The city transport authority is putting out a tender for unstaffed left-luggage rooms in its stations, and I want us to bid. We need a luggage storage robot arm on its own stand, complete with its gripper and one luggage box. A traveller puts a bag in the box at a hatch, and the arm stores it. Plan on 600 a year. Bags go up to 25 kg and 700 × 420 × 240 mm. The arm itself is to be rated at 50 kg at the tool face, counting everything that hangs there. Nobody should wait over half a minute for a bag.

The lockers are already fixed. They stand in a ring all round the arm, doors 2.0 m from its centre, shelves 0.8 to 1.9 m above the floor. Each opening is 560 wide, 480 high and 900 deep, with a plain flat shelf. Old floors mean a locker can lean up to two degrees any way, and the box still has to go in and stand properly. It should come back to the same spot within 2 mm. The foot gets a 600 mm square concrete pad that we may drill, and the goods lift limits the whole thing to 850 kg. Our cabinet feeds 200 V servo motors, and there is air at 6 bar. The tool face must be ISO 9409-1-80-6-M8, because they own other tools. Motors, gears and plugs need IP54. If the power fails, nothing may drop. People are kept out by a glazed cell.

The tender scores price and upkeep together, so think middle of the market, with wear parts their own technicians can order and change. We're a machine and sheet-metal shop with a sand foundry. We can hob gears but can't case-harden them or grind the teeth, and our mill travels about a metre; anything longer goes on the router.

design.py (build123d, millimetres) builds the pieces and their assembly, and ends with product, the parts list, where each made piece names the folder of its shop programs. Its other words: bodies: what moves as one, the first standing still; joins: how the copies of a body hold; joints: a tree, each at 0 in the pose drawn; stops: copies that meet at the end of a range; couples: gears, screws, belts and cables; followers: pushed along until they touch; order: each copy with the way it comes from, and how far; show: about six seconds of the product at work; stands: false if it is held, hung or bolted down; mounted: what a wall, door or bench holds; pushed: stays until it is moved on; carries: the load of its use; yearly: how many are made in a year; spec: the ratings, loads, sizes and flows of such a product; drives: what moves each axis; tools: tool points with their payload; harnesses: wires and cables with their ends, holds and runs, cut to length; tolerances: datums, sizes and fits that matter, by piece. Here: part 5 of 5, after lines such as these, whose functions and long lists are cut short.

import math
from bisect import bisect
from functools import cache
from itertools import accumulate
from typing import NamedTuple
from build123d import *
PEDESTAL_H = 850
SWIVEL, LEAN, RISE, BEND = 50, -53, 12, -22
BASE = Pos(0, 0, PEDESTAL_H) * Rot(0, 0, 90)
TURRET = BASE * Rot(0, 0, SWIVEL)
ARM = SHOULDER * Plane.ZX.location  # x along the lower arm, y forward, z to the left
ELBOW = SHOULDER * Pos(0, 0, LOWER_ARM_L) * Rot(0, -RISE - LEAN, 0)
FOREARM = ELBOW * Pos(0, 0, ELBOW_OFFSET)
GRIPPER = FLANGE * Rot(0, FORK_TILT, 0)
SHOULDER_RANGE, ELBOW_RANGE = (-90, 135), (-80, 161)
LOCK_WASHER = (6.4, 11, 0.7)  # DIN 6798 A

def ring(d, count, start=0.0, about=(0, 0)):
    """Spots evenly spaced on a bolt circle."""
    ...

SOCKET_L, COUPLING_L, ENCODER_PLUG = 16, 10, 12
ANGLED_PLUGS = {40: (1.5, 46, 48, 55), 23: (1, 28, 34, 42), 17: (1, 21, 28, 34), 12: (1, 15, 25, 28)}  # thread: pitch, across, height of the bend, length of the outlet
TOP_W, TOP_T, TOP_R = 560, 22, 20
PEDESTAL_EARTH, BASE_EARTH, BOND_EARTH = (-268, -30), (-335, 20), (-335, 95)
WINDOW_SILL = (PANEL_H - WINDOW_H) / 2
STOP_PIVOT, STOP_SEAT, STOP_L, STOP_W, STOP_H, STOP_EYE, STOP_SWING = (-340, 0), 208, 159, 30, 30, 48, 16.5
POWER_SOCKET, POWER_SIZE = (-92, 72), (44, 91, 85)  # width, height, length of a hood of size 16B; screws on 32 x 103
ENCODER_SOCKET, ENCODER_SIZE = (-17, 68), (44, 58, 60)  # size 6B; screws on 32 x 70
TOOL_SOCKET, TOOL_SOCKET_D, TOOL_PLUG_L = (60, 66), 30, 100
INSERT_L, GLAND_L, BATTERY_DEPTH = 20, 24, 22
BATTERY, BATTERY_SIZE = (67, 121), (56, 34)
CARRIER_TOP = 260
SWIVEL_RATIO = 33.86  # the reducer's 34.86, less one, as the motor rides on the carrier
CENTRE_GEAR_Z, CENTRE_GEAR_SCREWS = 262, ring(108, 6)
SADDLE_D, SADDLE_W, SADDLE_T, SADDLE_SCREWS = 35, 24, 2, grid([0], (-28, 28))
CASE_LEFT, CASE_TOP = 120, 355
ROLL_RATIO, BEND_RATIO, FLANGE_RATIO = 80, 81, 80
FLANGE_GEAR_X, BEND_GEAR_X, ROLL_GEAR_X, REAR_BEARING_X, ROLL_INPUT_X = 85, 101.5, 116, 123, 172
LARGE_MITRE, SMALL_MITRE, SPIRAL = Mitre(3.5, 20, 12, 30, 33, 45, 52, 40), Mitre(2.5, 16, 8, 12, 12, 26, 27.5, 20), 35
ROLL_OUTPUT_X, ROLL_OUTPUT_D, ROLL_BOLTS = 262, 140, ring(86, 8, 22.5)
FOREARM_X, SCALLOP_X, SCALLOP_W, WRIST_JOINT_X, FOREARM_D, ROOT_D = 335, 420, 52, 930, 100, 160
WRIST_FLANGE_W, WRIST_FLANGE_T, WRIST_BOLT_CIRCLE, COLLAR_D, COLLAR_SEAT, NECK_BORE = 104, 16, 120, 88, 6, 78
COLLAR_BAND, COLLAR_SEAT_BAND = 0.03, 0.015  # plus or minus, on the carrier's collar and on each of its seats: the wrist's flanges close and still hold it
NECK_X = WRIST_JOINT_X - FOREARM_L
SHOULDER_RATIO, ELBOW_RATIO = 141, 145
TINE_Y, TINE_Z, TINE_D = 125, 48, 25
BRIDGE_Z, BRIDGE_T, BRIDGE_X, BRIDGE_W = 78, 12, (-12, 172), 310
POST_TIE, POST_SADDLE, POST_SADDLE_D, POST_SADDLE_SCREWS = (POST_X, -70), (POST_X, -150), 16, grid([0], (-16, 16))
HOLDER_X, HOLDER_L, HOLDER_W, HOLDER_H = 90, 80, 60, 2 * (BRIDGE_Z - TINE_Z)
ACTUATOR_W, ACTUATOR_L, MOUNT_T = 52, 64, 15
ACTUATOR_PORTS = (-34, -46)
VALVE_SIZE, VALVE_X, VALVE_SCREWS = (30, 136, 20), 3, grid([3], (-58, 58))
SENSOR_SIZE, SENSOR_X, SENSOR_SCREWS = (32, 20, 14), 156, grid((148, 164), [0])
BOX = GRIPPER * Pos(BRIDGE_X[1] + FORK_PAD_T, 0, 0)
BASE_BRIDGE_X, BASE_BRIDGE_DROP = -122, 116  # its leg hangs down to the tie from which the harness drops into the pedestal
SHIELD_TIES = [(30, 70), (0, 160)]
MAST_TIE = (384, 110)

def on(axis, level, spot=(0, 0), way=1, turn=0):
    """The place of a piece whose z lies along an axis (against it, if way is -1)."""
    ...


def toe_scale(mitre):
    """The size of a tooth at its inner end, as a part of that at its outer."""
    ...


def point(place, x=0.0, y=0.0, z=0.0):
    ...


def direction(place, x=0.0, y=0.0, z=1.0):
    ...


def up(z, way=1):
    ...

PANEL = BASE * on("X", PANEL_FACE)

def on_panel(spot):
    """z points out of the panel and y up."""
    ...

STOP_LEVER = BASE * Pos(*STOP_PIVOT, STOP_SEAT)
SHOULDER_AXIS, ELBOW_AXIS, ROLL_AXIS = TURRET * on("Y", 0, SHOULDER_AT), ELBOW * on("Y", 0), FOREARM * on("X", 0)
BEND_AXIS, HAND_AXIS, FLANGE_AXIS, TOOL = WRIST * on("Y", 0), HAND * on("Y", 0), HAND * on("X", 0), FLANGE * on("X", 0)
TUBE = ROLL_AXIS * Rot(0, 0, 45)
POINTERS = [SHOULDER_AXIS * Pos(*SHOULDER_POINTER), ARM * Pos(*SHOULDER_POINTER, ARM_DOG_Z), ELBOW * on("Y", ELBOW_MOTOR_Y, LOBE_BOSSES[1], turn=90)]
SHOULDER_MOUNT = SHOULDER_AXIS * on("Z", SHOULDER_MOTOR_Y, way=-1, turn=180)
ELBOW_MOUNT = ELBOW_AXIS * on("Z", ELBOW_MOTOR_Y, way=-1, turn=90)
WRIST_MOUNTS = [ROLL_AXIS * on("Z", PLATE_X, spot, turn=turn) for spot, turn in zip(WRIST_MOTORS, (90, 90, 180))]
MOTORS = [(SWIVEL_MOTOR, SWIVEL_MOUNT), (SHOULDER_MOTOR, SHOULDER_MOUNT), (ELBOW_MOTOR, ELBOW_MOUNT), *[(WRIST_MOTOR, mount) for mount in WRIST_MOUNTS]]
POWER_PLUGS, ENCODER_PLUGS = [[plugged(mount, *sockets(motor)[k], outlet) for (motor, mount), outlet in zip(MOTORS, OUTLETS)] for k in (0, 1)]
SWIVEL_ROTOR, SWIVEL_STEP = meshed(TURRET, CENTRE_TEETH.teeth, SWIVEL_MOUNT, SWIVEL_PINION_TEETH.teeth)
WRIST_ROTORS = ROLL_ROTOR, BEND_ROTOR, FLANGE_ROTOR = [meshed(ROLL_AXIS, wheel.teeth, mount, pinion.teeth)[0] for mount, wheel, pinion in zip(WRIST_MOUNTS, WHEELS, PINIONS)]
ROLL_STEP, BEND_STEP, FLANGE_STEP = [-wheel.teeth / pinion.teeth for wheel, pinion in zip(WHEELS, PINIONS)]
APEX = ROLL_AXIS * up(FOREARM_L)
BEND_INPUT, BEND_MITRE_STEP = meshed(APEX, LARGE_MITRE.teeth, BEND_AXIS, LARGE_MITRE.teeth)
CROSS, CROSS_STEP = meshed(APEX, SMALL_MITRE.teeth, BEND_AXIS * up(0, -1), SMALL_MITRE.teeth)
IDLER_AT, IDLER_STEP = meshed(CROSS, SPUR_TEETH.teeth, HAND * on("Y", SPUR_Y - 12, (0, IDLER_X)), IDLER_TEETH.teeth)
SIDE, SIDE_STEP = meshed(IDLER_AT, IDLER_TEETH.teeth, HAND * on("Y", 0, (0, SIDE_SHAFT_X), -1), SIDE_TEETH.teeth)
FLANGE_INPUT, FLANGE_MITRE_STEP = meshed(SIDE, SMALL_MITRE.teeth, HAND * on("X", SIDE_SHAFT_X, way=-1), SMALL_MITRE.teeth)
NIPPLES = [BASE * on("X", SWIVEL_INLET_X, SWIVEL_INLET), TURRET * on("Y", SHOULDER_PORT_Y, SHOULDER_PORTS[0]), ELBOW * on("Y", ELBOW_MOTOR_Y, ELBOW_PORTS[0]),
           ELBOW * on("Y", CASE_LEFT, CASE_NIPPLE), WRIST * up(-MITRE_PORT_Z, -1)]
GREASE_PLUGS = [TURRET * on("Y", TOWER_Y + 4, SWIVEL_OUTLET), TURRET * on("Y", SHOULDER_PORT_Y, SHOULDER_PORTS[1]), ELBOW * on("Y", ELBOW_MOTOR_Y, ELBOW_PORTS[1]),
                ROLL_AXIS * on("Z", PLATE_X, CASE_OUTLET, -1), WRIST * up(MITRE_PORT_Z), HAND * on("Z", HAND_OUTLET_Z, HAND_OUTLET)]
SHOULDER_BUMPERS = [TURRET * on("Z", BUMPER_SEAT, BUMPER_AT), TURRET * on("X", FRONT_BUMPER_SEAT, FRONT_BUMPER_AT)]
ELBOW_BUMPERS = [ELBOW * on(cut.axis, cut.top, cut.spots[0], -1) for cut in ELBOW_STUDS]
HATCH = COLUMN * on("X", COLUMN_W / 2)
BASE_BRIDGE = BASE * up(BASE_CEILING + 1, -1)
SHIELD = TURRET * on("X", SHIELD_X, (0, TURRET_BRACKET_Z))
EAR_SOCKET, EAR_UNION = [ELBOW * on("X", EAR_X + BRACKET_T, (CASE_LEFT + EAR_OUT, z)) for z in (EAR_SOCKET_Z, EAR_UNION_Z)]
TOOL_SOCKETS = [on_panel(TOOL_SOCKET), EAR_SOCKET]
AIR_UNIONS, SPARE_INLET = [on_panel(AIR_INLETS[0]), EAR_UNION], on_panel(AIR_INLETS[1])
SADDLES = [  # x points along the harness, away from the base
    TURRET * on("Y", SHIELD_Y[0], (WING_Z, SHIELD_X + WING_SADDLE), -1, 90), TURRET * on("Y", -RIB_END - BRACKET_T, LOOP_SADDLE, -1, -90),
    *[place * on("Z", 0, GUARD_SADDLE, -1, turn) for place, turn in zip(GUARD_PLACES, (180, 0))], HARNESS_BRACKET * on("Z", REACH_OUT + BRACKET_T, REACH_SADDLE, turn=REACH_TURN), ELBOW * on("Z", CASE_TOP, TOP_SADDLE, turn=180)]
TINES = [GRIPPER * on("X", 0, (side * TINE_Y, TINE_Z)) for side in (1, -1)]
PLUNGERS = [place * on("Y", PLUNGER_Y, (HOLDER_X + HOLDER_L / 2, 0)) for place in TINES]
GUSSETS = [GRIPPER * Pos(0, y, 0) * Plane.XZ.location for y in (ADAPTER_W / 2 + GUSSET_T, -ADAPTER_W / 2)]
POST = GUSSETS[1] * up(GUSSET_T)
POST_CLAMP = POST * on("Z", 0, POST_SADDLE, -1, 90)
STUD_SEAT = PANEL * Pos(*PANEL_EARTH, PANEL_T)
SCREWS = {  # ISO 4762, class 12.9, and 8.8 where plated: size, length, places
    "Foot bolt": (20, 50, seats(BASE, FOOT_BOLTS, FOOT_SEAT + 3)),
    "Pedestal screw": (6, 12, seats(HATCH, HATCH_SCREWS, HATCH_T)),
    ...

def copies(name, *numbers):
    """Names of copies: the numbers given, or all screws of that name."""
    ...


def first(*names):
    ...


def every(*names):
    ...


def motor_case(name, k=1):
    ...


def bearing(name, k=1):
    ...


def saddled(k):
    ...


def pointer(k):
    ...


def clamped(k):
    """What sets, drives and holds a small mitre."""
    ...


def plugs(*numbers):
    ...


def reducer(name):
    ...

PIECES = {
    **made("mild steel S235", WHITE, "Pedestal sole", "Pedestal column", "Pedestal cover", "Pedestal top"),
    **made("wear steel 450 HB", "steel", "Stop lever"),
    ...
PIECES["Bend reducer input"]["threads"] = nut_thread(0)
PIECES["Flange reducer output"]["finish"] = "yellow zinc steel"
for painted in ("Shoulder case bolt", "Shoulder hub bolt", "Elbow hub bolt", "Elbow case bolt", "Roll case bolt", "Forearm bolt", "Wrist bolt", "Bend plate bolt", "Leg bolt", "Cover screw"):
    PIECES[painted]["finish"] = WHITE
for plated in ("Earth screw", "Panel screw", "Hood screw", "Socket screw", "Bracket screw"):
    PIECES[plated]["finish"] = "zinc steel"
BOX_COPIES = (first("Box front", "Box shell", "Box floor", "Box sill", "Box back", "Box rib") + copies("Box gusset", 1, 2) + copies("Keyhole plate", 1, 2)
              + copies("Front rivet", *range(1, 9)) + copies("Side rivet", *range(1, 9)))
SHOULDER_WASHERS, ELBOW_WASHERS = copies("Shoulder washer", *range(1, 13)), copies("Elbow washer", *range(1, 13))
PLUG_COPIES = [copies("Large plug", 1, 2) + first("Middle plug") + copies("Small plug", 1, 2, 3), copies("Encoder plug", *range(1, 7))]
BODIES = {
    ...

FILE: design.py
    "lower arm": first("Lower arm", "Name plate", "Shoulder reducer carrier", "Elbow reducer carrier") + every("Shoulder hub bolt", "Elbow hub bolt", "Guard screw")
    + SHOULDER_WASHERS + ELBOW_WASHERS + copies("Large dowel", 4, 5) + copies("Arm guard", 1, 2) + pointer(2) + saddled(3) + saddled(4),
    "elbow housing": first("Elbow housing", "Elbow reducer case", "Elbow O-ring", "Elbow seal", "Harness bracket", "Tool bracket", "Motor plate", "Roll reducer case", "Roll O-ring")
    + motor_case("Elbow") + motor_case("Wrist", 1) + motor_case("Wrist", 2) + motor_case("Wrist", 3) + every("Elbow case bolt", "Small motor screw", "Motor plate screw", "Bracket screw", "Roll case bolt")
    + copies("Small dowel", 1, 2) + copies("Grease nipple", 3, 4) + plugs(3, 4) + copies("Elbow bumper", 1, 2) + pointer(3) + saddled(5) + copies("Cable saddle", 6) + copies("Socket screw", 9, 10, 11, 12)
    + ["Tool socket-2", "Tool insert-2", "Tool plug-2", "Air union-2", "Union nut-2"] + [plug for kind in PLUG_COPIES for plug in kind[2:]],
    "forearm": first("Forearm", "Roll hub", "Roll reducer output", "Bearing carrier", "Snap ring", "Wrist housing", "Bend reducer case", "Trunnion", "Support bearing inner")
    + every("Roll hub bolt", "Forearm bolt", "Wrist bolt", "Bend case bolt") + copies("Cartridge screw", 1, 2, 3, 4) + copies("Wrist bearing outer", 1, 2)
    + copies("Forearm washer", *range(1, 9)) + copies("Wrist washer", 1, 2, 3, 4) + copies("Wrist dowel", 1, 2) + plugs(5) + ["Grease nipple-5", "Small dowel-3", "Tube bearing outer-2"],
    "wrist": first("Wrist body", "Bend reducer output", "Bend plate", "Cartridge", "Idler axle", "Idler washer", "Support bearing outer", "Cheek seal", "Wrist gasket", "Wrist cover", "Wrist nipple", "Flange reducer case")
    + every("Bend plate bolt", "Leg bolt", "Idler screw", "Cover screw", "Flange case bolt") + copies("Cartridge screw", 5, 6, 7, 8) + copies("Wrist bearing outer", 3, 4) + copies("Large dowel", 6, 7) + plugs(6) + ["Wrist bearing inner-5"],
    "gripper": first("Flange reducer output", "Tool dowel", "Adapter", "Fork plate", "Valve block", "Box sensor", "Cable post", "Post saddle") + copies("Tine bush", 1, 2, 3, 4)
    + [copy for name in ("Gusset", "Tine holder", "Actuator mount", "Latch actuator", "Latch plunger", "Fork pad") for copy in copies(name, 1, 2)]
    + every("Tool bolt", "Gusset screw", "Fork plate bolt", "Mount screw", "Actuator screw", "Valve screw", "Post screw", "Post saddle screw"),
    "left tine": first("Tine", "Tine circlip", "Actuator vane", "Drive pin", "Latch pin"),
    "right tine": ["Tine-2", "Tine circlip-2", "Actuator vane-2", "Drive pin-2", "Latch pin-2"],
    "box": BOX_COPIES,
    "stop lever": first("Stop lever"),
    "swivel input": first("Swivel reducer input", "Centre gear") + every("Centre gear screw"),
    "swivel rotor": first("Swivel rotor", "Swivel pinion", "Swivel pinion screw", "Pinion bearing inner"),
    "shoulder rotor": first("Shoulder rotor", "Shoulder reducer input", "Shoulder gear screw"),
    "elbow rotor": first("Elbow rotor", "Elbow reducer input", "Elbow gear screw"),
    "roll input": first("Roll reducer input", "Roll gear", "Wave spring", "Tube bearing outer") + every("Roll gear screw"),
    "roll rotor": first("Wrist rotor", "End pinion", "Pinion washer", "Pinion screw"),
    "bend input": ["Bend reducer input-1", "Large mating mitre-1", "Large shim-2", "Large key-2", "Ring nut-2"],
    "bend shaft": first("Bend shaft", "Bend gear", "Large circlip", "Large mitre", "Large shim", "Ring nut", "Nested bearing outer", "Steady bearing outer", "Tolerance ring", "Nose bearing outer")
    + copies("Large key", 1, 3) + copies("Tube bearing inner", 1, 2),
    "bend rotor": ["Wrist rotor-2", "Middle pinion-1", "Pinion washer-2", "Pinion screw-2"],
    "flange input": ["Flange reducer input-1", "Small mating mitre-2"] + clamped(4),
    "side shaft": ["Cross shaft-2", "Small mitre-2", "Side spur-1", "Small key-7", "Small circlip-3"] + clamped(3) + copies("Wrist bearing inner", 3, 4),
    "idler": ["Idler gear-1", "Wrist bearing outer-5"],
    "cross shaft": ["Cross shaft-1", "Small mating mitre-1", "Wrist spur-1", "Small key-6", "Small circlip-2"] + clamped(2) + copies("Wrist bearing inner", 1, 2),
    "flange shaft": first("Flange shaft", "Flange gear", "Small circlip", "Small mitre", "Nested bearing inner", "Steady bearing inner", "Nose bearing inner") + ["Small shim-5", "Small key-5"] + clamped(1),
    "flange rotor": ["Wrist rotor-3", "Flange pinion-1", "Pinion washer-3", "Pinion screw-3"]}

WELDS = [("Pedestal column-1", "Pedestal sole-1"), ("Pedestal top-1", "Pedestal column-1"),  # MIG fillets
         *[(a, b) for a in first("Box shell", "Box floor", "Box sill") for b in first("Box front", "Box back")], *[(rib, "Box floor-1") for rib in first("Box rib") + copies("Box gusset", 1, 2)]]  # TIG stitches
SADDLE_SHEETS = ["Turret shield-1", "Loop plate-1", "Arm guard-1", "Arm guard-2", "Harness bracket-1"]
GLUED = [("Nose bearing outer-1", "Bend shaft-1"), ("Steady bearing inner-1", "Flange shaft-1"), ("Tolerance ring-1", "Steady bearing outer-1"),  # retaining compound
         ("Fork pad-1", "Fork plate-1"), ("Fork pad-2", "Fork plate-1"), ("Name plate-1", "Lower arm-1")]  # adhesive film
PRESSED = [  # one ring of each bearing; the other slides in its seat
    ("Pinion bearing inner-1", "Swivel pinion-1"), ("Wrist bearing outer-5", "Idler gear-1"), ("Support bearing inner-1", "Trunnion-1"),
    *[(part, "Bend shaft-1") for part in copies("Tube bearing inner", 1, 2) + first("Bend gear", "Large mitre")],
    *[(part, "Flange shaft-1") for part in first("Nested bearing inner", "Nose bearing inner", "Flange gear", "Small mitre")],
    *[(part, "Cross shaft-1") for part in copies("Wrist bearing inner", 1, 2) + first("Wrist spur", "Small mating mitre")],
    *[(part, "Cross shaft-2") for part in copies("Wrist bearing inner", 3, 4) + ["Side spur-1", "Small mitre-2"]],
    *zip(copies("Large dowel", *range(1, 8)), first("Pedestal top", "Pedestal top", "Swivel reducer carrier", "Shoulder reducer carrier", "Elbow reducer carrier", "Wrist body", "Wrist body")),
    *zip(copies("Small dowel", 1, 2, 3) + copies("Wrist dowel", 1, 2), first("Elbow housing", "Elbow housing", "Roll hub", "Forearm", "Forearm")), ("Tool dowel-1", "Flange reducer output-1"),
    *[(f"{pin}-{k}", f"Tine-{k}") for k in (1, 2) for pin in ("Drive pin", "Latch pin")], *[(f"Tine bush-{k}", f"Tine holder-{(k + 1) // 2}") for k in (1, 2, 3, 4)],
    *[(bush, "Cable sleeve-1") for bush in copies("Sleeve bush", 1, 2)],
    ("Sleeve seal-1", "Turret-1"), ("Shoulder seal-1", "Turret-1"), ("Elbow seal-1", "Elbow housing-1"), ("Cheek seal-1", "Wrist body-1"),
    ("Earth stud-1", "Connector panel-1"), *[(f"Stand-off-{k}", "Connector panel-1") for k in (1, 2, 3, 4)], *[(f"Clinch nut-{k + 1}", SADDLE_SHEETS[k // 2]) for k in range(10)]]


def hinge(name, parent, child, place, *limits, **more):
    return {"name": name, "type": "hinge", "on": parent, "moves": child, "at": point(place), "axis": direction(place), **({"range": list(limits)} if limits else {}), **more}


ELBOW_ANGLE = RISE + LEAN
FLANGE_ANGLE = 180  # 0 with the cable post up and the tool cable straight along the top of the forearm
JOINTS = [
    hinge("swivel", "base", "turret", TURRET * up(CARRIER_TOP), -180 - SWIVEL, 180 - SWIVEL),
    hinge("shoulder", "turret", "lower arm", SHOULDER_AXIS, *[limit - LEAN for limit in SHOULDER_RANGE]),
    hinge("elbow", "lower arm", "elbow housing", ELBOW_AXIS * up(0, -1), *[limit - ELBOW_ANGLE for limit in ELBOW_RANGE]),
    hinge("roll", "elbow housing", "forearm", ROLL_AXIS * up(ROLL_OUTPUT_X), -360, 360),
    hinge("bend", "forearm", "wrist", BEND_AXIS, -125 - BEND, 125 - BEND),
    hinge("flange", "wrist", "gripper", TOOL, -360 - FLANGE_ANGLE, 360 - FLANGE_ANGLE),
    # The latches turn only while the box stands in a locker or on the hatch and the tines are 5 mm below its floor.
    hinge("left latch", "gripper", "left tine", TINES[0] * up(HOLDER_X), 0, 90),
    hinge("right latch", "gripper", "right tine", TINES[1] * up(HOLDER_X, -1), 0, 90),
    {"name": "box", "type": "slide", "on": "gripper", "moves": "box", "at": point(BOX), "axis": direction(BOX, 1, 0, 0), "range": [0, 700], "loose": True, "after": {"left latch": 90, "right latch": 90}},
    hinge("stop lever", "base", "stop lever", STOP_LEVER, -STOP_SWING, STOP_SWING),
    *[hinge(name, parent, name, place) for name, parent, place in [
        ("swivel input", "turret", TURRET * up(CENTRE_GEAR_Z)), ("swivel rotor", "turret", SWIVEL_ROTOR), ("shoulder rotor", "turret", SHOULDER_AXIS), ("elbow rotor", "elbow housing", ELBOW_AXIS),
        ("roll input", "elbow housing", ROLL_AXIS * up(ROLL_INPUT_X)), ("roll rotor", "elbow housing", ROLL_ROTOR),
        ("bend input", "forearm", BEND_INPUT), ("bend shaft", "forearm", APEX), ("bend rotor", "elbow housing", BEND_ROTOR),
        ("flange input", "wrist", FLANGE_INPUT), ("side shaft", "wrist", SIDE), ("idler", "wrist", IDLER_AT), ("cross shaft", "forearm", CROSS),
        ("flange shaft", "forearm", APEX), ("flange rotor", "elbow housing", FLANGE_ROTOR)]]]


def geared(follows, drive, ratio, *between, **more):
    return {"follows": follows, "drive": drive, "ratio": ratio, "between": list(between), **more}


COUPLES = [
    geared("swivel input", "swivel", SWIVEL_RATIO, "Swivel reducer input-1", "Swivel reducer carrier-1", unit=True),
    geared("swivel rotor", "swivel input", SWIVEL_STEP, "Swivel pinion-1", "Centre gear-1"),
    geared("shoulder rotor", "shoulder", SHOULDER_RATIO, "Shoulder reducer input-1", "Shoulder reducer carrier-1", unit=True),
    geared("elbow rotor", "elbow", ELBOW_RATIO, "Elbow reducer input-1", "Elbow reducer carrier-1", unit=True),
    geared("roll input", "roll", -ROLL_RATIO, "Roll reducer input-1", "Roll reducer output-1", unit=True),
    geared("roll rotor", "roll input", ROLL_STEP, "End pinion-1", "Roll gear-1"),
    geared("bend input", "bend", BEND_RATIO, "Bend reducer input-1", "Bend reducer output-1", unit=True),
    geared("bend shaft", "bend input", 1 / BEND_MITRE_STEP, "Large mitre-1", "Large mating mitre-1"),
    geared("bend rotor", "bend shaft", BEND_STEP, "Middle pinion-1", "Bend gear-1"),
    geared("flange input", "flange", FLANGE_RATIO, "Flange reducer input-1", "Flange reducer output-1", unit=True),
    geared("side shaft", "flange input", 1 / FLANGE_MITRE_STEP, "Small mitre-2", "Small mating mitre-2"),
    geared("idler", "side shaft", 1 / SIDE_STEP, "Idler gear-1", "Side spur-1"),
    geared("cross shaft", "idler", 1 / IDLER_STEP, "Wrist spur-1", "Idler gear-1"),
    geared("flange shaft", "cross shaft", 1 / CROSS_STEP, "Small mitre-1", "Small mating mitre-1"),
    geared("flange rotor", "flange shaft", FLANGE_STEP, "Flange pinion-1", "Flange gear-1")]

# Rated and peak torque: the lesser of the reducer's rating and the motor's torque x ratio x efficiency (0.8 cycloidal, 0.65 strain wave).
# The amplifiers hold the peaks of roll and bend to these figures. The torques hold to the motors' rated 1500 rpm; the speeds are the
# top speeds of lightly loaded moves, with the motors at 3300 to 4400 rpm, and the controller slows a loaded arm to suit.
DRIVES = [
    {"joint": "swivel", "by": first("Swivel motor", "Swivel rotor"), "rated": 1960, "peak": 4900, "speed": 180, "brake": True},
    {"joint": "shoulder", "by": first("Shoulder motor", "Shoulder rotor"), "rated": 3130, "peak": 7800, "speed": 178, "brake": True},
    {"joint": "elbow", "by": first("Elbow motor", "Elbow rotor"), "rated": 1330, "peak": 3360, "speed": 178, "brake": True},
    {"joint": "roll", "by": first("Wrist motor", "Wrist rotor"), "rated": 340, "peak": 880, "speed": 250, "brake": True},
    {"joint": "bend", "by": ["Wrist motor-2", "Wrist rotor-2"], "rated": 380, "peak": 800, "speed": 250, "brake": True, "with": "roll"},
    {"joint": "flange", "by": ["Wrist motor-3", "Wrist rotor-3"], "rated": 153, "peak": 395, "speed": 360, "brake": True, "with": "bend"},  # and with the roll
    {"joint": "left latch", "by": first("Latch actuator", "Actuator vane"), "rated": 3, "peak": 3, "speed": 300},
    {"joint": "right latch", "by": ["Latch actuator-2", "Actuator vane-2"], "rated": 3, "peak": 3, "speed": 300}]


# ---------------------------------------------------------------- order of assembly
def put(what, place=None, travel=0, side=None):
    """A step: the copies come along the z of a place, from its far side if travel is negative."""
    step = {"put": [what] if isinstance(what, str) else what}
    if side:
        return {**step, "path": [[travel * v for v in direction(place)], [400 * v for v in side]]}
    return {**step, "from": direction(place, z=travel), "travel": abs(travel)} if travel else step


def drive_in(name, *numbers, side=None):
    _, length, places = SCREWS[name]
    return put(copies(name, *numbers), places[numbers[0] - 1 if numbers else 0], length + 5, side)


def group(name, *steps):
    return {"group": name, "steps": list(steps)}


def sideways(place):
    """Its z is the x of a shaft's place: the way in for a key."""
    return place * on("X", 0)


def keyed(size, k, gear, shaft, way=1):
    """Key and gear on a shaft's end."""
    return [put(f"{size} key-{k}", sideways(shaft), 10), put(gear, shaft, 30 * way)]


def shimmed(size, k, mitre, shaft):
    """Shim, key and mitre, and what clamps them."""
    clamp = [put(f"Ring nut-{k}", shaft, 15)] if size == "Large" else [put(f"Mitre washer-{k}", shaft, 10), drive_in("Mitre screw", k)]
    return [put(f"{size} shim-{k}", shaft, 30), *keyed(size, k, mitre, shaft), *clamp]


def into_mesh(name, mitre, shaft):
    """A round unit that is turned as it goes in, so that the spiral teeth of its left-hand mitre slide into those of the mate."""
    mean_radius = mitre.module * mitre.teeth * (1 + toe_scale(mitre)) / 4
    return {**put(f"@{name}", shaft, -50), "lead": -round(math.tau * mean_radius * math.sqrt(2) / math.tan(math.radians(SPIRAL))), "at": point(shaft)}


def cartridge(name, sleeve, k, shaft, mitre, spur):
    return group(name, put(sleeve), put(bearing("Wrist", 2 * k - 1), shaft, 20), put(f"Cross shaft-{k}", shaft, -90), put(bearing("Wrist", 2 * k), shaft, -35),
                 *shimmed("Small", k + 1, mitre, shaft), *keyed("Small", k + 5, spur, shaft, -1), put(f"Small circlip-{k + 1}", shaft, -10))


def geared_motor(name, mount):
    return group(f"{name.lower()} motor", put([*motor_case(name), f"{name} rotor-1"]), put(f"{name} reducer input-1", mount, 80), drive_in(f"{name} gear screw"))


def greased(*numbers):
    """The nipple, copper washer and plug of some grease rooms."""
    return [put(f"{name}-{k}", places[k - 1], 20) for k in numbers for name, places in (("Grease nipple", NIPPLES), ("Plug washer", GREASE_PLUGS), ("Grease plug", GREASE_PLUGS)) if k <= len(places)]


def bumpers(name, places):
    return [put(f"{name} bumper-{k}", place, 20) for k, place in enumerate(places, 1)]


def pointed(k):
    return [put(f"Zero pointer-{k}", POINTERS[k - 1], 10), drive_in("Pointer screw", 2 * k - 1, 2 * k)]


def nutted(k):
    """The sheet under a cable saddle, with its two clinch nuts."""
    return group(f"sheet {k}", put(SADDLE_SHEETS[k - 1]), put(copies("Clinch nut", 2 * k - 1, 2 * k), SADDLES[k - 1], -10))


def wrist_motor(k, pinion):
    mount = WRIST_MOUNTS[k - 1]
    return [group(f"wrist motor {k}", put([*motor_case("Wrist", k), f"Wrist rotor-{k}"]), put(pinion, mount, 50), put(f"Pinion washer-{k}", mount, 10), drive_in("Pinion screw", k)),
            put(f"@wrist motor {k}", mount, -90), drive_in("Small motor screw", *range(4 * k + 1, 4 * k + 5))]


def latch(k):
    tine = TINES[k - 1]
    return [group(f"holder {k}", put(f"Tine holder-{k}"), put(f"Tine bush-{2 * k - 1}", tine, -30), put(f"Tine bush-{2 * k}", tine, 30)),
            group(f"actuator {k}", put(f"Actuator mount-{k}"), put([f"Latch actuator-{k}", f"Actuator vane-{k}"], tine, -60), drive_in("Actuator screw", *range(4 * k - 3, 4 * k + 1))),
            put(f"@holder {k}", GRIPPER, -30), drive_in("Fork plate bolt", *range(4 * k - 3, 4 * k + 1)), put(f"Tine-{k}", tine, 170), put(f"Tine circlip-{k}", tine, -75), put(f"Latch plunger-{k}", PLUNGERS[k - 1], -30),
            put(f"@actuator {k}", tine, -40), drive_in("Mount screw", 2 * k - 1, 2 * k), put(f"Drive pin-{k}", GRIPPER, -40)]


ORDER = [
    put("Pedestal sole-1"), put("Pedestal column-1", BASE, 50), put("Pedestal top-1", BASE, 50), put(copies("Large dowel", 1, 2), BASE, 30), put("Earth lock washer-2", BASE, -10), drive_in("Earth screw", 2),
    put("Pedestal cover-1", HATCH, 20), drive_in("Pedestal screw"),
    group("swivel reducer", put(reducer("Swivel")), put("Swivel O-ring-1", BASE, 30), put("Swivel O-ring-2", BASE, -30), put("Large dowel-3", BASE, 30), put("Centre gear-1", BASE, 30), drive_in("Centre gear screw")),
    group("turret", put("Turret-1"), put("Sleeve seal-1", BASE, -80), drive_in("Stop dog"), put("@swivel reducer", BASE, -80), drive_in("Carrier bolt")),
    group("sleeve", put("Cable sleeve-1"), put("Sleeve bush-1", BASE, -30), put("Sleeve bush-2", BASE, 30)),
    group("foot", put("Base-1"), put("@sleeve", BASE, 90), drive_in("Sleeve screw"), put("Base bridge-1", BASE, -150), drive_in("Bridge screw"), put(copies("Earth lock washer", 1, 3), BASE, 10), drive_in("Earth screw", 1, 3),
          put("Stop lever-1", BASE, 50), put("Pivot screw-1", BASE, 80), *[put([f"Swivel buffer-{k}", f"Buffer angle-{k}"], BASE, 50) for k in (1, 2)], drive_in("Buffer screw"),
          put("@turret", BASE, 160), drive_in("Swivel case bolt")),
    put("@foot", BASE, 60),
    *[step for numbers, y in (((1, 3, 5, 7), -1), ((2, 4, 6, 8), 1))
      for step in (put(copies("Foot washer", *numbers), BASE, 20, direction(BASE, 0, y, 0)), drive_in("Foot bolt", *numbers, side=direction(BASE, 0, y, 0)))],
    group("swivel pinion", put("Swivel pinion-1"), put(bearing("Pinion"), BASE, 110)),
    group("swivel motor", put([*motor_case("Swivel"), "Swivel rotor-1"]), put("@swivel pinion", BASE, -70), drive_in("Swivel pinion screw")),
    put("@swivel motor", BASE, 500), drive_in("Large motor screw", 1, 2, 3, 4), *greased(1, 2),
    group("shoulder reducer", put(reducer("Shoulder")[:2]), put("Shoulder O-ring-1", SHOULDER_AXIS, 60), put("Large dowel-4", SHOULDER_AXIS, -30)),
    put("@shoulder reducer", SHOULDER_AXIS, -80), drive_in("Shoulder case bolt"), put("Shoulder seal-1", SHOULDER_AXIS, 50),
    geared_motor("Shoulder", SHOULDER_MOUNT), put("@shoulder motor", SHOULDER_AXIS, 140), drive_in("Large motor screw", 5, 6, 7, 8), *bumpers("Shoulder", SHOULDER_BUMPERS),
    *map(nutted, range(1, 6)), put("@sheet 1", BASE, 30), drive_in("Shield screw"), put("@sheet 2", SHOULDER_AXIS, -30), drive_in("Loop plate screw"),
    *pointed(1), group("lower arm", put("Lower arm-1"), put("Name plate-1", ARM, 10), *pointed(2)),
    put("@lower arm", ARM, -130), put(SHOULDER_WASHERS, ARM, -60), drive_in("Shoulder hub bolt"), put("@sheet 3", ARM, -40), put("@sheet 4", ARM, -40), drive_in("Guard screw"),
    group("elbow reducer", put(reducer("Elbow")[:2]), put("Elbow O-ring-1", ARM, 40), put("Large dowel-5", ARM, -30)),
    group("roll reducer", put(reducer("Roll")), put("Roll O-ring-1", TUBE, -60), put("Roll gear-1", TUBE, -30), drive_in("Roll gear screw")),
    group("elbow", put("Elbow housing-1"), *pointed(3), put("@elbow reducer", ARM, -60), drive_in("Elbow case bolt"), put("Elbow seal-1", ARM, 30), *greased(3), *bumpers("Elbow", ELBOW_BUMPERS),
          put(copies("Small dowel", 1, 2), TUBE, -20), put("@roll reducer", TUBE, 130), drive_in("Roll case bolt"), put("Roll hub-1", TUBE, 30), drive_in("Roll hub bolt"), put("Small dowel-3", TUBE, 20),
          geared_motor("Elbow", ELBOW_MOUNT), put("@elbow motor", ARM, 110), drive_in("Small motor screw", 1, 2, 3, 4)),
    put("@elbow", ARM, 100), put(ELBOW_WASHERS, ARM, -60), drive_in("Elbow hub bolt"), put("Forearm-1", TUBE, 30),
    *[step for pair, way in zip(((3, 4), (6, 8), (1, 2), (5, 7)), ring(2, 4))
      for step in (put(copies("Forearm washer", *pair), TUBE, 20, direction(TUBE, *way, 0)), drive_in("Forearm bolt", *pair, side=direction(TUBE, *way, 0)))],
    group("inner shaft", put("Flange shaft-1"), put(bearing("Steady"), TUBE, 480), put("Tolerance ring-1", TUBE, 480), put(bearing("Nose"), TUBE, 35)),
    group("shafts", put("Bend shaft-1"), put(bearing("Tube", 2), TUBE, 50), put("Bearing carrier-1", TUBE, -900), put("Snap ring-1", TUBE, 40), *shimmed("Large", 1, "Large mitre-1", APEX),
          put("@inner shaft", TUBE, 950), *shimmed("Small", 1, "Small mitre-1", APEX), put(bearing("Nested"), TUBE, -35), put("Small shim-5", TUBE, -30), put("Small key-5", sideways(APEX), 10)),
    put("@shafts", TUBE, 880), put("Wave spring-1", TUBE, -70), put(bearing("Tube", 1), TUBE, -70), put("Large key-3", sideways(APEX), 5, direction(TUBE, z=-1)),
    put("Bend gear-1", TUBE, -50), put("Large circlip-1", TUBE, -30), put("Flange gear-1", TUBE, -30), put("Small circlip-1", TUBE, -10),
    put("Motor plate-1", TUBE, -10, direction(ELBOW)), drive_in("Motor plate screw"), *greased(4),
    *wrist_motor(1, "End pinion-1"), *wrist_motor(2, "Middle pinion-1"), *wrist_motor(3, "Flange pinion-1"),
    put(copies("Wrist dowel", 1, 2), TUBE, 20), put("Wrist housing-1", TUBE, 100), *greased(5),
    *[step for k, way in enumerate(ring(2, 4), 1) for step in (put(f"Wrist washer-{k}", TUBE, -20, direction(TUBE, *way, 0)), drive_in("Wrist bolt", k, side=direction(TUBE, *way, 0)))],
    group("bend reducer", put(reducer("Bend")), *shimmed("Large", 2, "Large mating mitre-1", BEND_INPUT)), into_mesh("bend reducer", LARGE_MITRE, BEND_INPUT), drive_in("Bend case bolt"),
    cartridge("trunnion", "Trunnion-1", 1, CROSS, "Small mating mitre-1", "Wrist spur-1"), into_mesh("trunnion", SMALL_MITRE, CROSS), drive_in("Cartridge screw", 1, 2, 3, 4),
    cartridge("cartridge", "Cartridge-1", 2, SIDE, "Small mitre-2", "Side spur-1"), group("flange reducer", put(reducer("Flange")), *shimmed("Small", 4, "Small mating mitre-2", FLANGE_INPUT)),
    group("wrist", put("Wrist body-1"), put(copies("Large dowel", 6, 7), BEND_AXIS, -20), put("@cartridge", BEND_AXIS, 100), drive_in("Cartridge screw", 5, 6, 7, 8),
          into_mesh("flange reducer", SMALL_MITRE, FLANGE_INPUT), drive_in("Flange case bolt"), *greased(6)),
    # The support bearing goes in before the leg is bolted, so that the cheek is not drawn against it.
    put("Bend plate-1", BEND_AXIS, -30), drive_in("Bend plate bolt"), put("@wrist", BEND_AXIS, 230), put("Cheek seal-1", BEND_AXIS, 50), put(bearing("Support"), BEND_AXIS, 40), drive_in("Leg bolt"),
    group("idler", put("Idler gear-1"), put(bearing("Wrist", 5), BEND_AXIS, 20), put("Idler axle-1", BEND_AXIS, -20)),
    put("@idler", BEND_AXIS, 40), put("Idler washer-1", BEND_AXIS, 20), drive_in("Idler screw"),
    put("Wrist gasket-1", BEND_AXIS, 20), put("Wrist cover-1", BEND_AXIS, 20), drive_in("Cover screw"), put("Wrist nipple-1", BEND_AXIS, 20),
    put("Tool dowel-1", TOOL, 30), put("Adapter-1", TOOL, 30), drive_in("Tool bolt"),
    put("Gusset-1", GUSSETS[0], -30), drive_in("Gusset screw", 1, 2, 3, 4), put("Gusset-2", GUSSETS[1], 30), drive_in("Gusset screw", 5, 6, 7, 8), put("Cable post-1", POST, 20), drive_in("Post screw"),
    group("fork", put("Fork plate-1"), put(copies("Fork pad", 1, 2), TINES[0], 10), put(first("Valve block", "Box sensor"), GRIPPER, -30), drive_in("Valve screw"), *latch(1), *latch(2)),
    put("@fork", GRIPPER, 100), drive_in("Fork plate bolt", *range(9, 15)),
    *[put(plug, place, 15) for plug, place in zip(sum(PLUG_COPIES, []), POWER_PLUGS + ENCODER_PLUGS)],
    put("@sheet 5", ARM, -30), drive_in("Bracket screw", 1, 2, 3, 4),
    group("tool bracket", put("Tool bracket-1"), put(["Tool socket-2", "Tool insert-2"], TUBE, 50), drive_in("Socket screw", 9, 10, 11, 12), put("Tool plug-2", TUBE, 20),
          put("Air union-2", TUBE, 30), put("Union nut-2", TUBE, -20)),
    put("@tool bracket", ARM, 30), drive_in("Bracket screw", 5, 6, 7, 8),
    group("panel", put("Connector panel-1"), put("Earth stud-1", PANEL, -20), put("Earth lock washer-4", PANEL, 20), put("Earth nut-1", PANEL, 20),
          put(copies("Stand-off", 1, 2, 3, 4), PANEL, -20), put("Battery board-1", PANEL, 20), drive_in("Board screw"),
          *[put(first(f"{name} socket", f"{name} insert"), PANEL, -50) for name in ("Power", "Signal", "Tool")],
          drive_in("Hood screw"), put(first("Battery holder", "Air union", "Blanking plug"), PANEL, -40), put(copies("Union nut", 1, 3), PANEL, 20), drive_in("Socket screw", *range(1, 9))),
    *[step for k, saddle in enumerate(SADDLES[:5], 1) for step in (put(f"Cable saddle-{k}", saddle, 35), drive_in("Saddle screw", 2 * k - 1, 2 * k))],
    put("Cable saddle-6", SADDLES[5], 35), drive_in("Bracket screw", 9, 10), put("Post saddle-1", POST_CLAMP, 25), drive_in("Post saddle screw"),
    put("Panel gasket-1", PANEL, -20), put("@panel", PANEL, -60), drive_in("Panel screw"), put(first("Power plug", "Signal plug", "Tool plug"), PANEL, -30),
    group("box", put("Box floor-1"), put(first("Box rib") + copies("Box gusset", 1, 2), BOX, -80), put("Box shell-1", BOX, 80), put(copies("Side rivet", 1, 2, 3, 4), BOX * on("Y", 0), 20),
          put("Box sill-1", BOX * on("Y", 0), -30), put(copies("Side rivet", 5, 6, 7, 8), BOX * on("Y", 0), -20), put("Box back-1", TINES[0], 20),
          group("box front", put("Box front-1"), put(copies("Keyhole plate", 1, 2), TINES[0], 20), put(copies("Front rivet", *range(1, 9)), TINES[0], -20)), put("@box front", TINES[0], -20)),
    put("@box", TINES[0], 700), put(copies("Latch pin", 1, 2), GRIPPER, -60)]


# ---------------------------------------------------------------- wiring
# The controller stands in a cabinet of its own, where the three floor leads end. Its rails:
#   200 V three-phase from six servo amplifiers, by the power lead: swivel 23 A, shoulder 32 A, elbow 17 A, each wrist motor 7 A, at the
#   drives' rated torques, which each wire and contact carries without end; together the six draw under 70% of that over a cycle, as the
#   bundles need; each amplifier allows 2.6 times its rated current for 3 s, and then trips;
#   24 V 6 A from the brake relays, one fused output for each spring-applied brake, by the power lead;
#   5 V 1.2 A and a serial pair for each absolute encoder, by the signal lead; 3.6 V from the cells in the base keeps their count;
#   24 V 0.5 A, fused, two valve outputs and three sensor inputs of the gripper, by the tool lead.
# Wherever they lie beside motor wires, the encoders' supply, data and back-up and the gripper's signals run as twisted pairs in screened cables.
# Each screen has a contact of its own in every plug, and is earthed in the cabinet. Pedestal, base and connector panel are each bonded to PE.
# The stop buttons on cabinet and pendant and the cell's door switch open the amplifiers' contactors and drop all brakes.
# The building's air, 6 bar, is plugged into the union on the panel. The bistable valve keeps the latches shut without current.
def way(place, at, along, key="along"):
    return {"at": point(place, *at), key: direction(place, *along)}


def end(copy, by, place, at, out, **more):
    return {"on": copy, "by": by, **way(place, at, out, "out"), **more}


def led(place, *spots):
    return [point(place, *spot) for spot in spots]


def run(cover, *via):
    return {"via": list(via), "cover": cover}


def gland(size):
    """Where the cable leaves a hood."""
    width, height, length = size
    return (0, -height / 2 - GLAND_L, 26 + length - width / 2 - 2)


def plug_end(copy, plug, place, size, pins, axis):
    *_, height, outlet = ANGLED_PLUGS[size]
    return end(copy, f"M{size} {pins}", place, (outlet, 0, height), (1, 0, 0), drawn=plug, keyed=f"by coding {axis} of the inserts of plug and socket, and marked with that axis number")


FEEDS = {  # the motor's copies, size of the phase wires, amps, brake amps
    "swivel": (motor_case("Swivel"), "6 mm2", 23, 1),
    "shoulder": (motor_case("Shoulder"), "10 mm2", 32, 1),
    "elbow": (motor_case("Elbow"), "4 mm2", 17, 0.5),
    **{axis: (motor_case("Wrist", k), "1 mm2", 7, 0.5) for k, axis in enumerate(("roll", "bend", "flange"), 1)}}
POWER_CORES = {axis: [(f"{axis} {net}", colour, size, amps * live) for net, colour, live in (("U", "red", 1), ("V", "white", 1), ("W", "black", 1), ("PE", "green-yellow", 0))]
               + [(f"{axis} brake{pole}", colour, "0.5 mm2", brake) for pole, colour in (("+", "brown"), ("-", "blue"))] for axis, (*_, size, amps, brake) in FEEDS.items()}
ENCODER_CORES = {axis: [(f"{axis} {net}", colour, amps) for net, colour, amps in (("5V", "red", 0.2), ("GND", "black", 0.2), ("data+", "blue", 0.02), ("data-", "white", 0.02))] for axis in FEEDS}
ENCODER_LINES = {axis: [*cores, (f"{axis} screen", "clear", 0)] for axis, cores in ENCODER_CORES.items()}
BACK_UP = [("VBAT", "orange", 0.001), ("0V", "grey", 0.001)]
TOOL_CORES = [("tool 24V", "brown", 0.2), ("tool 0V", "blue", 0.2), ("unlatch", "white", 0.05), ("latch", "green", 0.05), ("box", "yellow", 0.01), ("left latched", "grey", 0.01), ("right latched", "pink", 0.01)]
TOOL_CABLE = [[net, str(pin), str(pin), colour, amps] for pin, (net, colour, amps) in enumerate(TOOL_CORES, 1)]
SCREENED_TOOL_CABLE = [*TOOL_CABLE, ["tool screen", "8", "8", "clear", 0]]
TO_FLOOR = -PEDESTAL_H + 25
CONDUIT, LOOP_SLEEVE = "grey conduit 26", "grey sleeve"

FLOOR_LEADS = {
    "name": "Floor leads",
    "ends": {"power": end("Power socket-1", "heavy-duty 40", on_panel(POWER_SOCKET), gland(POWER_SIZE), (0, -1, 0), drawn="Power plug-1", amps=40),
             "signal": end("Signal socket-1", "heavy-duty 50", on_panel(ENCODER_SOCKET), gland(ENCODER_SIZE), (0, -1, 0), drawn="Signal plug-1", amps=4),
             "tool": end("Tool socket-1", "M23 17", TOOL_SOCKETS[0], (0, 0, TOOL_PLUG_L), (0, 0, 1), drawn="Tool plug-1"),
             "earth": end("Earth screw-2", "ring M6", BASE, (*PEDESTAL_EARTH, -TOP_T - LOCK_WASHER[2]), (-1, 0, 0), row=[0, 0, -1]),
             "cabinet": {"by": "open", **way(BASE, (-780, -16, TO_FLOOR), (1, 0, 0), "out")}},
    "holds": {"wrap": way(BASE, (-470, -32, -260), (0, 0.1, -1))},
    "runs": [["power", 275, *led(BASE, (-467, -76, -120)), "wrap"], ["signal", 285, *led(BASE, (-452, -26, -110)), "wrap"], ["tool", 410, *led(BASE, (-538, 52, 20), (-508, 15, -100)), "wrap"],
             run("sleeve", "earth", 345, *led(BASE, (-370, -34, -50), (-450, -38, -160)), "wrap"),
             run("sleeve", "wrap", 815, *led(BASE, (-472, -16, -580), (-540, -16, -780)), "cabinet")],
    "wires": [["PE", "earth.1", "cabinet.38", "10 mm2 green-yellow"]],
    "cables": [
        {"kind": "screened hybrid power cable, 37 cores of 0.5 to 10 mm2", "d": 28, "from": "power", "to": "cabinet",
         "cores": [[net, str(pin), str(pin), f"{colour} {size}", amps] for pin, (net, colour, size, amps) in enumerate([*sum(POWER_CORES.values(), []), ("PE", "green-yellow", "10 mm2", 0)], 1)]},
        {"kind": "12x2x0.2 screened cable, a screen and drain wire for each encoder", "d": 15, "from": "signal", "to": "cabinet",
         "cores": [[net, str(pin), str(pin + 40), colour, amps] for pin, (net, colour, amps) in enumerate(sum(ENCODER_LINES.values(), []), 1)]},
        {"kind": "4x2x0.5 screened cable", "d": 9, "from": "tool", "to": "cabinet", "cores": [[net, pin, f"7{pin}", colour, amps] for net, pin, _, colour, amps in SCREENED_TOOL_CABLE]}]}

ARM_HARNESS = {
    "name": "Arm", "after": "@tool bracket",
    "ends": {"power": end("Power socket-1", "heavy-duty 40", PANEL, (*POWER_SOCKET, INSERT_L), (0, 0, 1), drawn="Power insert-1", amps=40, fitted_in_place=True),
             "signal": end("Signal socket-1", "heavy-duty 50", PANEL, (*ENCODER_SOCKET, INSERT_L), (0, 0, 1), drawn="Signal insert-1", amps=4, fitted_in_place=True),
             "tool in": end("Tool socket-1", "M23 17", TOOL_SOCKETS[0], (0, 0, -INSERT_L - 12), (0, 0, -1), drawn="Tool insert-1", fitted_in_place=True),
             "tool out": end("Tool socket-2", "M23 17", EAR_SOCKET, (0, 0, -INSERT_L - 12), (0, 0, -1), drawn="Tool insert-2"),
             "air in": end("Air union-1", "fitting", AIR_UNIONS[0], (0, 0, -16), (0, 0, -1)),
             "air out": end("Air union-2", "fitting", EAR_UNION, (0, 0, -16), (0, 0, -1)),
             "board": {"board": "Battery board-1", "ref": "J2"},
             "jackets": {"by": "strip", **way(BASE, (-262, 10, 100), (1, 0, 0))},
             "earth": end("Earth screw-1", "ring M6", BASE, (*BASE_EARTH, WINDOW_SILL + LOCK_WASHER[2]), (1, 0, 0), row=[0, 0, 1]),
             **{f"{axis} power": plug_end(FEEDS[axis][0][1], PLUG_COPIES[0][k], POWER_PLUGS[k], MOTORS[k][0].socket, 6, k + 1) for k, axis in enumerate(FEEDS)},
             **{f"{axis} encoder": plug_end(FEEDS[axis][0][2 - MOTORS[k][0].rear_sockets], PLUG_COPIES[1][k], ENCODER_PLUGS[k], ENCODER_PLUG, 8, k + 1) for k, axis in enumerate(FEEDS)}},
    "holds": {"bridge": {"tie": "Base bridge-1", **way(BASE_BRIDGE, (BASE_BRIDGE_X - 18, 0, BASE_BRIDGE_DROP), (0, 0, 1))},
              **{f"saddle {k}": {"by": f"Cable saddle-{k}", "after": f"Cable saddle-{k}", **way(saddle, (0, 0, SADDLE_D / 2), (1, 0, 0))} for k, saddle in enumerate(SADDLES, 1)},
              "shield top": {"tie": "Turret shield-1", **way(SHIELD, (*SHIELD_TIES[1], -7), (0, 1, 0))},
              "shield side": {"tie": "Turret shield-1", **way(SHIELD, (*SHIELD_TIES[0], -7), (1, 0, 0))},
              "upper fork": way(ELBOW, (-60, 45, 368), (-1, 0.1, -0.1)),
              "lower fork": way(ELBOW, (-150, 108, 245), (0, 0, -1))},
    "runs": [run("ties", "power", 298, *led(BASE, (-215, -35, 85)), "bridge"), run("twisted", "signal", 120, "jackets"), run("twisted", "board", 145, "jackets"), run("ties", "jackets", 178, "bridge"),
             ["tool in", 280, "bridge"], ["air in", 320, "bridge"], ["earth", 250, *led(BASE, (-200, 20, 70)), "bridge"],
             # The harness hangs in a free loop into the pedestal and rises along the swivel's axis, its wires loose in a wide sleeve.
             # Over 600 of it hang straight below the turret, so half a turn twists it by under 300 degrees a metre; the stiffest cable bears 390.
             run(LOOP_SLEEVE, "bridge", 1480, *led(BASE, (-145, 0, -150), (-160, 0, -330), (-80, 0, -420), (0, 0, -335), (0, 0, -100), (2, 0, 150)),
                 *led(TURRET, (0, -8, 290), (-12, -45, 360), (-85, -68, 398)), "saddle 1"),
             run("sleeve", "saddle 1", 205, *led(TURRET, (-232, -68, 402), (-246, -18, 422)), "shield top"),
             run("sleeve", "shield top", 170, *led(TURRET, (-212, 5, 565)), "swivel power"),
             run("sleeve", "shield top", 250, *led(TURRET, (-200, -8, 570), (-165, 25, 645)), "swivel encoder"),
             run("sleeve", "saddle 1", 178, *led(TURRET, (-230, -68, 396), (-238, -20, 384)), "shield side"),
             run("sleeve", "shield side", 443, *led(TURRET, (-200, 115, 368), (-132, 198, 356), (-20, 204, 362)), "shoulder power"),
             run("sleeve", "shield side", 490, *led(TURRET, (-200, 115, 380), (-132, 198, 372), (-20, 225, 380), (70, 245, 420)), "shoulder encoder"),
             run(CONDUIT, "saddle 1", 430, *led(TURRET, (-265, -95, 392), (-300, -170, 378), (-235, -248, 366)), "saddle 2"),
             run(LOOP_SLEEVE, "saddle 2", 700, *led(TURRET, (30, -262, 330), (145, -280, 330), (220, -288, 415), (185, -288, 525), (90, -282, 590)), "saddle 3"),
             run(CONDUIT, "saddle 3", 445, "saddle 4"),
             run(LOOP_SLEEVE, "saddle 4", 660, *led(ARM, (720, -30, -282), (830, -40, -285), (880, 40, -282), (835, 135, -272), (780, 230, -260)), "saddle 5"),
             run(CONDUIT, "saddle 5", 560, *led(ELBOW, (335, -232, 190), (295, -120, 305), (220, 15, 358)), "saddle 6"),
             run("sleeve", "saddle 6", 185, "upper fork"),
             run("sleeve", "upper fork", 205, *led(ELBOW, (-122, 92, 358), (-144, 110, 305)), "lower fork"),
             run("sleeve", "lower fork", 185, *led(ELBOW, (-148, 72, 200), (-130, 36, 240)), "bend power"),
             run("sleeve", "lower fork", 200, *led(ELBOW, (-158, 80, 195), (-150, 52, 235)), "bend encoder"),
             run("sleeve", "upper fork", 205, *led(ELBOW, (-115, 5, 362), (-127, -55, 322)), "roll power"),
             run("sleeve", "upper fork", 180, *led(ELBOW, (-112, 10, 358), (-124, -25, 312)), "roll encoder"),
             run("sleeve", "lower fork", 145, *led(ELBOW, (-138, 85, 180)), "flange power"),
             run("sleeve", "lower fork", 115, "flange encoder"),
             run("sleeve", "lower fork", 215, "elbow power"),
             run("sleeve", "lower fork", 250, *led(ELBOW, (-120, 140, 110)), "elbow encoder"),
             run("sleeve", "lower fork", 290, *led(ELBOW, (-138, 128, 178), (-80, 148, 168), (0, 152, 205)), "tool out"),
             ["lower fork", 320, *led(ELBOW, (-138, 126, 160), (-75, 146, 138), (10, 152, 160)), "air out"]],
    "wires": [["PE", "power.37", "earth.1", "10 mm2 green-yellow flex"],
              *[[net, f"power.{6 * k + pin}", f"{axis} power.{pin}", f"{size} {colour} flex" + " 600 V" * (pin < 5), amps]
                for k, axis in enumerate(FEEDS) for pin, (net, colour, size, amps) in enumerate(POWER_CORES[axis], 1)],
              *[[net, f"signal.{5 * k + pin}", f"jackets.{7 * k + pin}", f"0.2 mm2 {colour} flex", amps] for k, axis in enumerate(FEEDS) for pin, (net, colour, amps) in enumerate(ENCODER_LINES[axis], 1)],
              *[[net, f"board.{2 * k + pin}", f"jackets.{7 * k + 5 + pin}", f"0.2 mm2 {colour} flex", amps] for k in range(len(FEEDS)) for pin, (net, colour, amps) in enumerate(BACK_UP, 1)]],
    "cables": [*[{"kind": "3x2x0.2 screened robot cable", "d": 4.6, "from": "jackets", "to": f"{axis} encoder",
                  "cores": [[net, str(7 * k + pin), str(pin), colour, amps] for pin, (net, colour, amps) in enumerate(ENCODER_LINES[axis] + BACK_UP, 1)]} for k, axis in enumerate(FEEDS)],
               {"kind": "4x2x0.2 screened robot cable", "d": 5.1, "from": "tool in", "to": "tool out", "cores": SCREENED_TOOL_CABLE},
               {"kind": "black PU hose 6x4", "d": 6, "from": "air in", "to": "air out"}]}

PANEL_BOND = {
    "name": "Panel bond", "after": "@tool bracket",
    "ends": {"base": end("Earth screw-3", "ring M6", BASE, (*BOND_EARTH, WINDOW_SILL + LOCK_WASHER[2]), (1, 0, 0), row=[0, 0, 1]),
             "panel": end("Earth stud-1", "ring M6", STUD_SEAT, (0, 0, LOCK_WASHER[2]), (0, -1, 0), row=direction(PANEL))},
    "runs": [["base", 190, *led(BASE, (-280, 85, 35), (-325, 75, 58)), "panel"]],
    "wires": [["PE", "base.1", "panel.1", "10 mm2 green-yellow flex"]]}

BATTERY_LEAD = {
    "name": "Battery lead", "after": "Battery holder-1",
    "ends": {"cells": end("Battery holder-1", "lead", PANEL, (*BATTERY, BATTERY_DEPTH), (0, 0, 1)), "board": {"board": "Battery board-1", "ref": "J1"}},
    "runs": [run("twisted", "cells", 80, "board")],
    "wires": [["CELL", "cells.1", "board.1", "AWG24 red", 0.001], ["0V", "cells.2", "board.2", "AWG24 black", 0.001]]}

VALVE_Z, VALVE_REAR, VALVE_FRONT, ACTUATOR_Y = BRIDGE_Z - VALVE_SIZE[2] / 2, VALVE_X - VALVE_SIZE[0] / 2, VALVE_X + VALVE_SIZE[0] / 2, TINE_Y - ACTUATOR_W / 2
DRESS_PACK = {
    "name": "Dress pack", "after": "@tool bracket",
    "ends": {"plug": end("Tool socket-2", "M23 17", EAR_SOCKET, (0, 0, TOOL_PLUG_L), (0, 0, 1), drawn="Tool plug-2"),
             "union": end("Air union-2", "fitting", EAR_UNION, (0, 0, 18), (0, 0, 1)),
             "valve": end("Valve block-1", "M12 8", GRIPPER, (VALVE_FRONT, -28, VALVE_Z), (1, 0, 0)),
             "supply": end("Valve block-1", "fitting", GRIPPER, (VALVE_FRONT, 26, VALVE_Z), (1, 0, 0))},
    "holds": {"coil": way(ELBOW, (0, 195, 20), (-1, 0, 0.1)),
              "mast": {"tie": "Tool bracket-1", **way(ELBOW_AXIS, (*MAST_TIE, CASE_LEFT + 10), (0, 1, 0))},
              "post": {"tie": "Cable post-1", **way(POST, (*POST_TIE, -POST_SADDLE_D / 2), (0, 1, 0))},
              "post tip": {"by": "Post saddle-1", "after": "Post saddle-1", **way(POST, (*POST_SADDLE, -POST_SADDLE_D / 2), (0, 1, 0))}},
    "runs": [["plug", 400, *led(ELBOW, (245, 158, 165), (205, 175, 75), (99, 190, 30)), "coil"], ["union", 250, *led(ELBOW, (140, 160, 115), (75, 182, 45)), "coil"],
             run("ties", "coil", 610, *led(ELBOW, (-84, 195, 50), (-140, 185, 117), (-146, 170, 215), (-86, 155, 315), (-14, 145, 368)), "mast"),
             run("spiral", "mast", 1730, *led(ELBOW, (247, 60, 385), (354, -20, 350), (459, -85, 300)), *led(FOREARM, (689, -95, -56), (897, -105, -130), (1125, -100, -215)), *led(GRIPPER, (85, -80, -290)), "post tip"),  # slack for the whole range of roll and flange, and suits only the moves of its job
             run("spiral", "post tip", 80, "post"), ["post", 190, *led(GRIPPER, (85, -52, -15), (98, -32, 42)), "valve"], ["post", 235, *led(GRIPPER, (74, -55, -20), (88, 5, 25), (70, 26, 62)), "supply"]],
    "cables": [{"kind": "7x0.25 robot cable", "d": 8, "from": "plug", "to": "valve", "cores": TOOL_CABLE}, {"kind": "black PU hose 6x4", "d": 6, "from": "union", "to": "supply"}]}


def link(name, start, finish, cable, length, *spots):
    """A short harness of one ready-made cable or hose on the gripper."""
    return {"name": name, "after": "Drive pin-2", "ends": {"a": start, "b": finish}, "runs": [["a", length, *led(GRIPPER, *spots), "b"]], "cables": [{**cable, "from": "a", "to": "b"}]}


SENSOR_CABLE, LATCH_HOSE = {"kind": "3x0.14 sensor cable", "d": 3, "amps": 0.02}, {"kind": "black PU hose 4x2.5", "d": 4}
GRIPPER_LINKS = [link("Box sensor lead", end("Box sensor-1", "lead", GRIPPER, (SENSOR_X - SENSOR_SIZE[0] / 2, 0, BRIDGE_Z - 7), (-1, 0, 0)), end("Valve block-1", "M8 3", GRIPPER, (VALVE_FRONT, 0, VALVE_Z), (1, 0, 0)), SENSOR_CABLE, 97)]
for number, hand, sign in ((1, "Left", 1), (2, "Right", -1)):
    actuator = f"Latch actuator-{number}"
    GRIPPER_LINKS += [link(f"{hand} {job} hose", end("Valve block-1", "fitting", GRIPPER, (VALVE_REAR, sign * y, VALVE_Z), (-1, 0, 0)),
                           end(actuator, "fitting", GRIPPER, (x, sign * ACTUATOR_Y, VALVE_Z - 2), (0, -sign, 0)), LATCH_HOSE, length)
                      for job, x, y, length in zip(("latch", "unlatch"), ACTUATOR_PORTS, (60, 48), (51, 73))]
    GRIPPER_LINKS += [link(f"{hand} switch lead", end(actuator, "lead", GRIPPER, (6 - ACTUATOR_L, sign * ACTUATOR_Y, VALVE_Z - 2), (0, -sign, 0)),
                           end("Valve block-1", "M8 3", GRIPPER, (VALVE_REAR, sign * 32, VALVE_Z), (-1, 0, 0)), SENSOR_CABLE, 88)]
HARNESSES = [FLOOR_LEADS, ARM_HARNESS, PANEL_BOND, BATTERY_LEAD, DRESS_PACK, *GRIPPER_LINKS]


def close_face(datum, face, band):
    """A plane face that is held within a band of its place from a datum face; each is given by a point on it."""
    return {"datums": [datum], "features": [{"at": face, "place": band}]}


ON_COLLAR, ON_FLANGE = COLLAR_D / 2 - 2, COLLAR_D / 2 + 4
TOLERANCES = {
    "Bearing carrier": close_face([ON_COLLAR, 0, WRIST_JOINT_X - COLLAR_SEAT], [ON_COLLAR, 0, WRIST_JOINT_X + COLLAR_SEAT], COLLAR_BAND),
    "Forearm": close_face([ON_FLANGE, 0, WRIST_JOINT_X], [ON_COLLAR, 0, WRIST_JOINT_X - COLLAR_SEAT], COLLAR_SEAT_BAND),
    "Wrist housing": close_face([NECK_X, 0, ON_FLANGE], [NECK_X + COLLAR_SEAT, 0, ON_COLLAR], COLLAR_SEAT_BAND)}


def stance(*angles):
    return dict(zip(("swivel", "shoulder", "elbow", "roll", "bend", "flange"), angles))


AT_HATCH, BEFORE_LOCKER, IN_LOCKER = stance(-89, 68, -7, -34, -76, 17), stance(9, 38, -9, -28, -49, 26), stance(20, 68, 21, -18, -46, 17)

product = {
    "name": "Luggage storage robot arm",
    "yearly": 600,
    "pieces": PIECES,
    "bodies": BODIES,
    "joins": [[a, b, "weld"] for a, b in WELDS] + [[a, b, "press"] for a, b in PRESSED] + [[a, b, "glue"] for a, b in GLUED],
    "joints": JOINTS,
    "couples": COUPLES,
    "followers": [{"joint": "stop lever", "between": ["Stop lever-1", "Stop dog-1"], "pushed": True}],
    "stops": [{"joint": "stop lever", "at": side * STOP_SWING, "between": ["Stop lever-1", f"Swivel buffer-{k}"]} for k, side in ((1, 1), (2, -1))],
    "drives": DRIVES,
    "tools": [{"on": "Flange reducer output-1", "at": point(TOOL), "payload_kg": 50}],
    "carries": [{"on": ["Box floor-1"], "newtons": 285}],  # what gripper and box leave of the payload; in the middle of the box it asks 300 of the bend drive's 380 N m
    "tolerances": TOLERANCES,
    "harnesses": HARNESSES,
    "order": ORDER,
    "show": [
        {"move": stance(-89, 0, 0, 0, 0, 0), "seconds": 1.2},  # the box is drawn in before it turns
        {"move": AT_HATCH, "seconds": 1.2},
        {"move": stance(-89, 0, 0, 0, 0, 0), "seconds": 1.2},
        {"move": stance(9, 0, 0, 0, 0, 0), "seconds": 1.5},
        {"move": BEFORE_LOCKER, "seconds": 1.2},
        {"move": IN_LOCKER, "seconds": 0.8},
        {"move": {"left latch": 90, "right latch": 90}, "seconds": 0.35},
        {"move": {"left latch": 0, "right latch": 0}, "seconds": 0.35},
        {"move": BEFORE_LOCKER, "seconds": 0.8},
        {"move": stance(0, 0, 0, 0, 0, 0), "seconds": 1}],
    "stands": False,
    "mounted": ["Pedestal sole-1"],  # on eight M20 floor anchors, in a glazed cell that keeps people out
    "spec": {"grams": 734000,  # the arm's 550 kg, and an estimate for pedestal (163), gripper (13) and box (8)
             "ip": 54},  # of motors, gear rooms and plugs; the cable way through the swivel is open
}
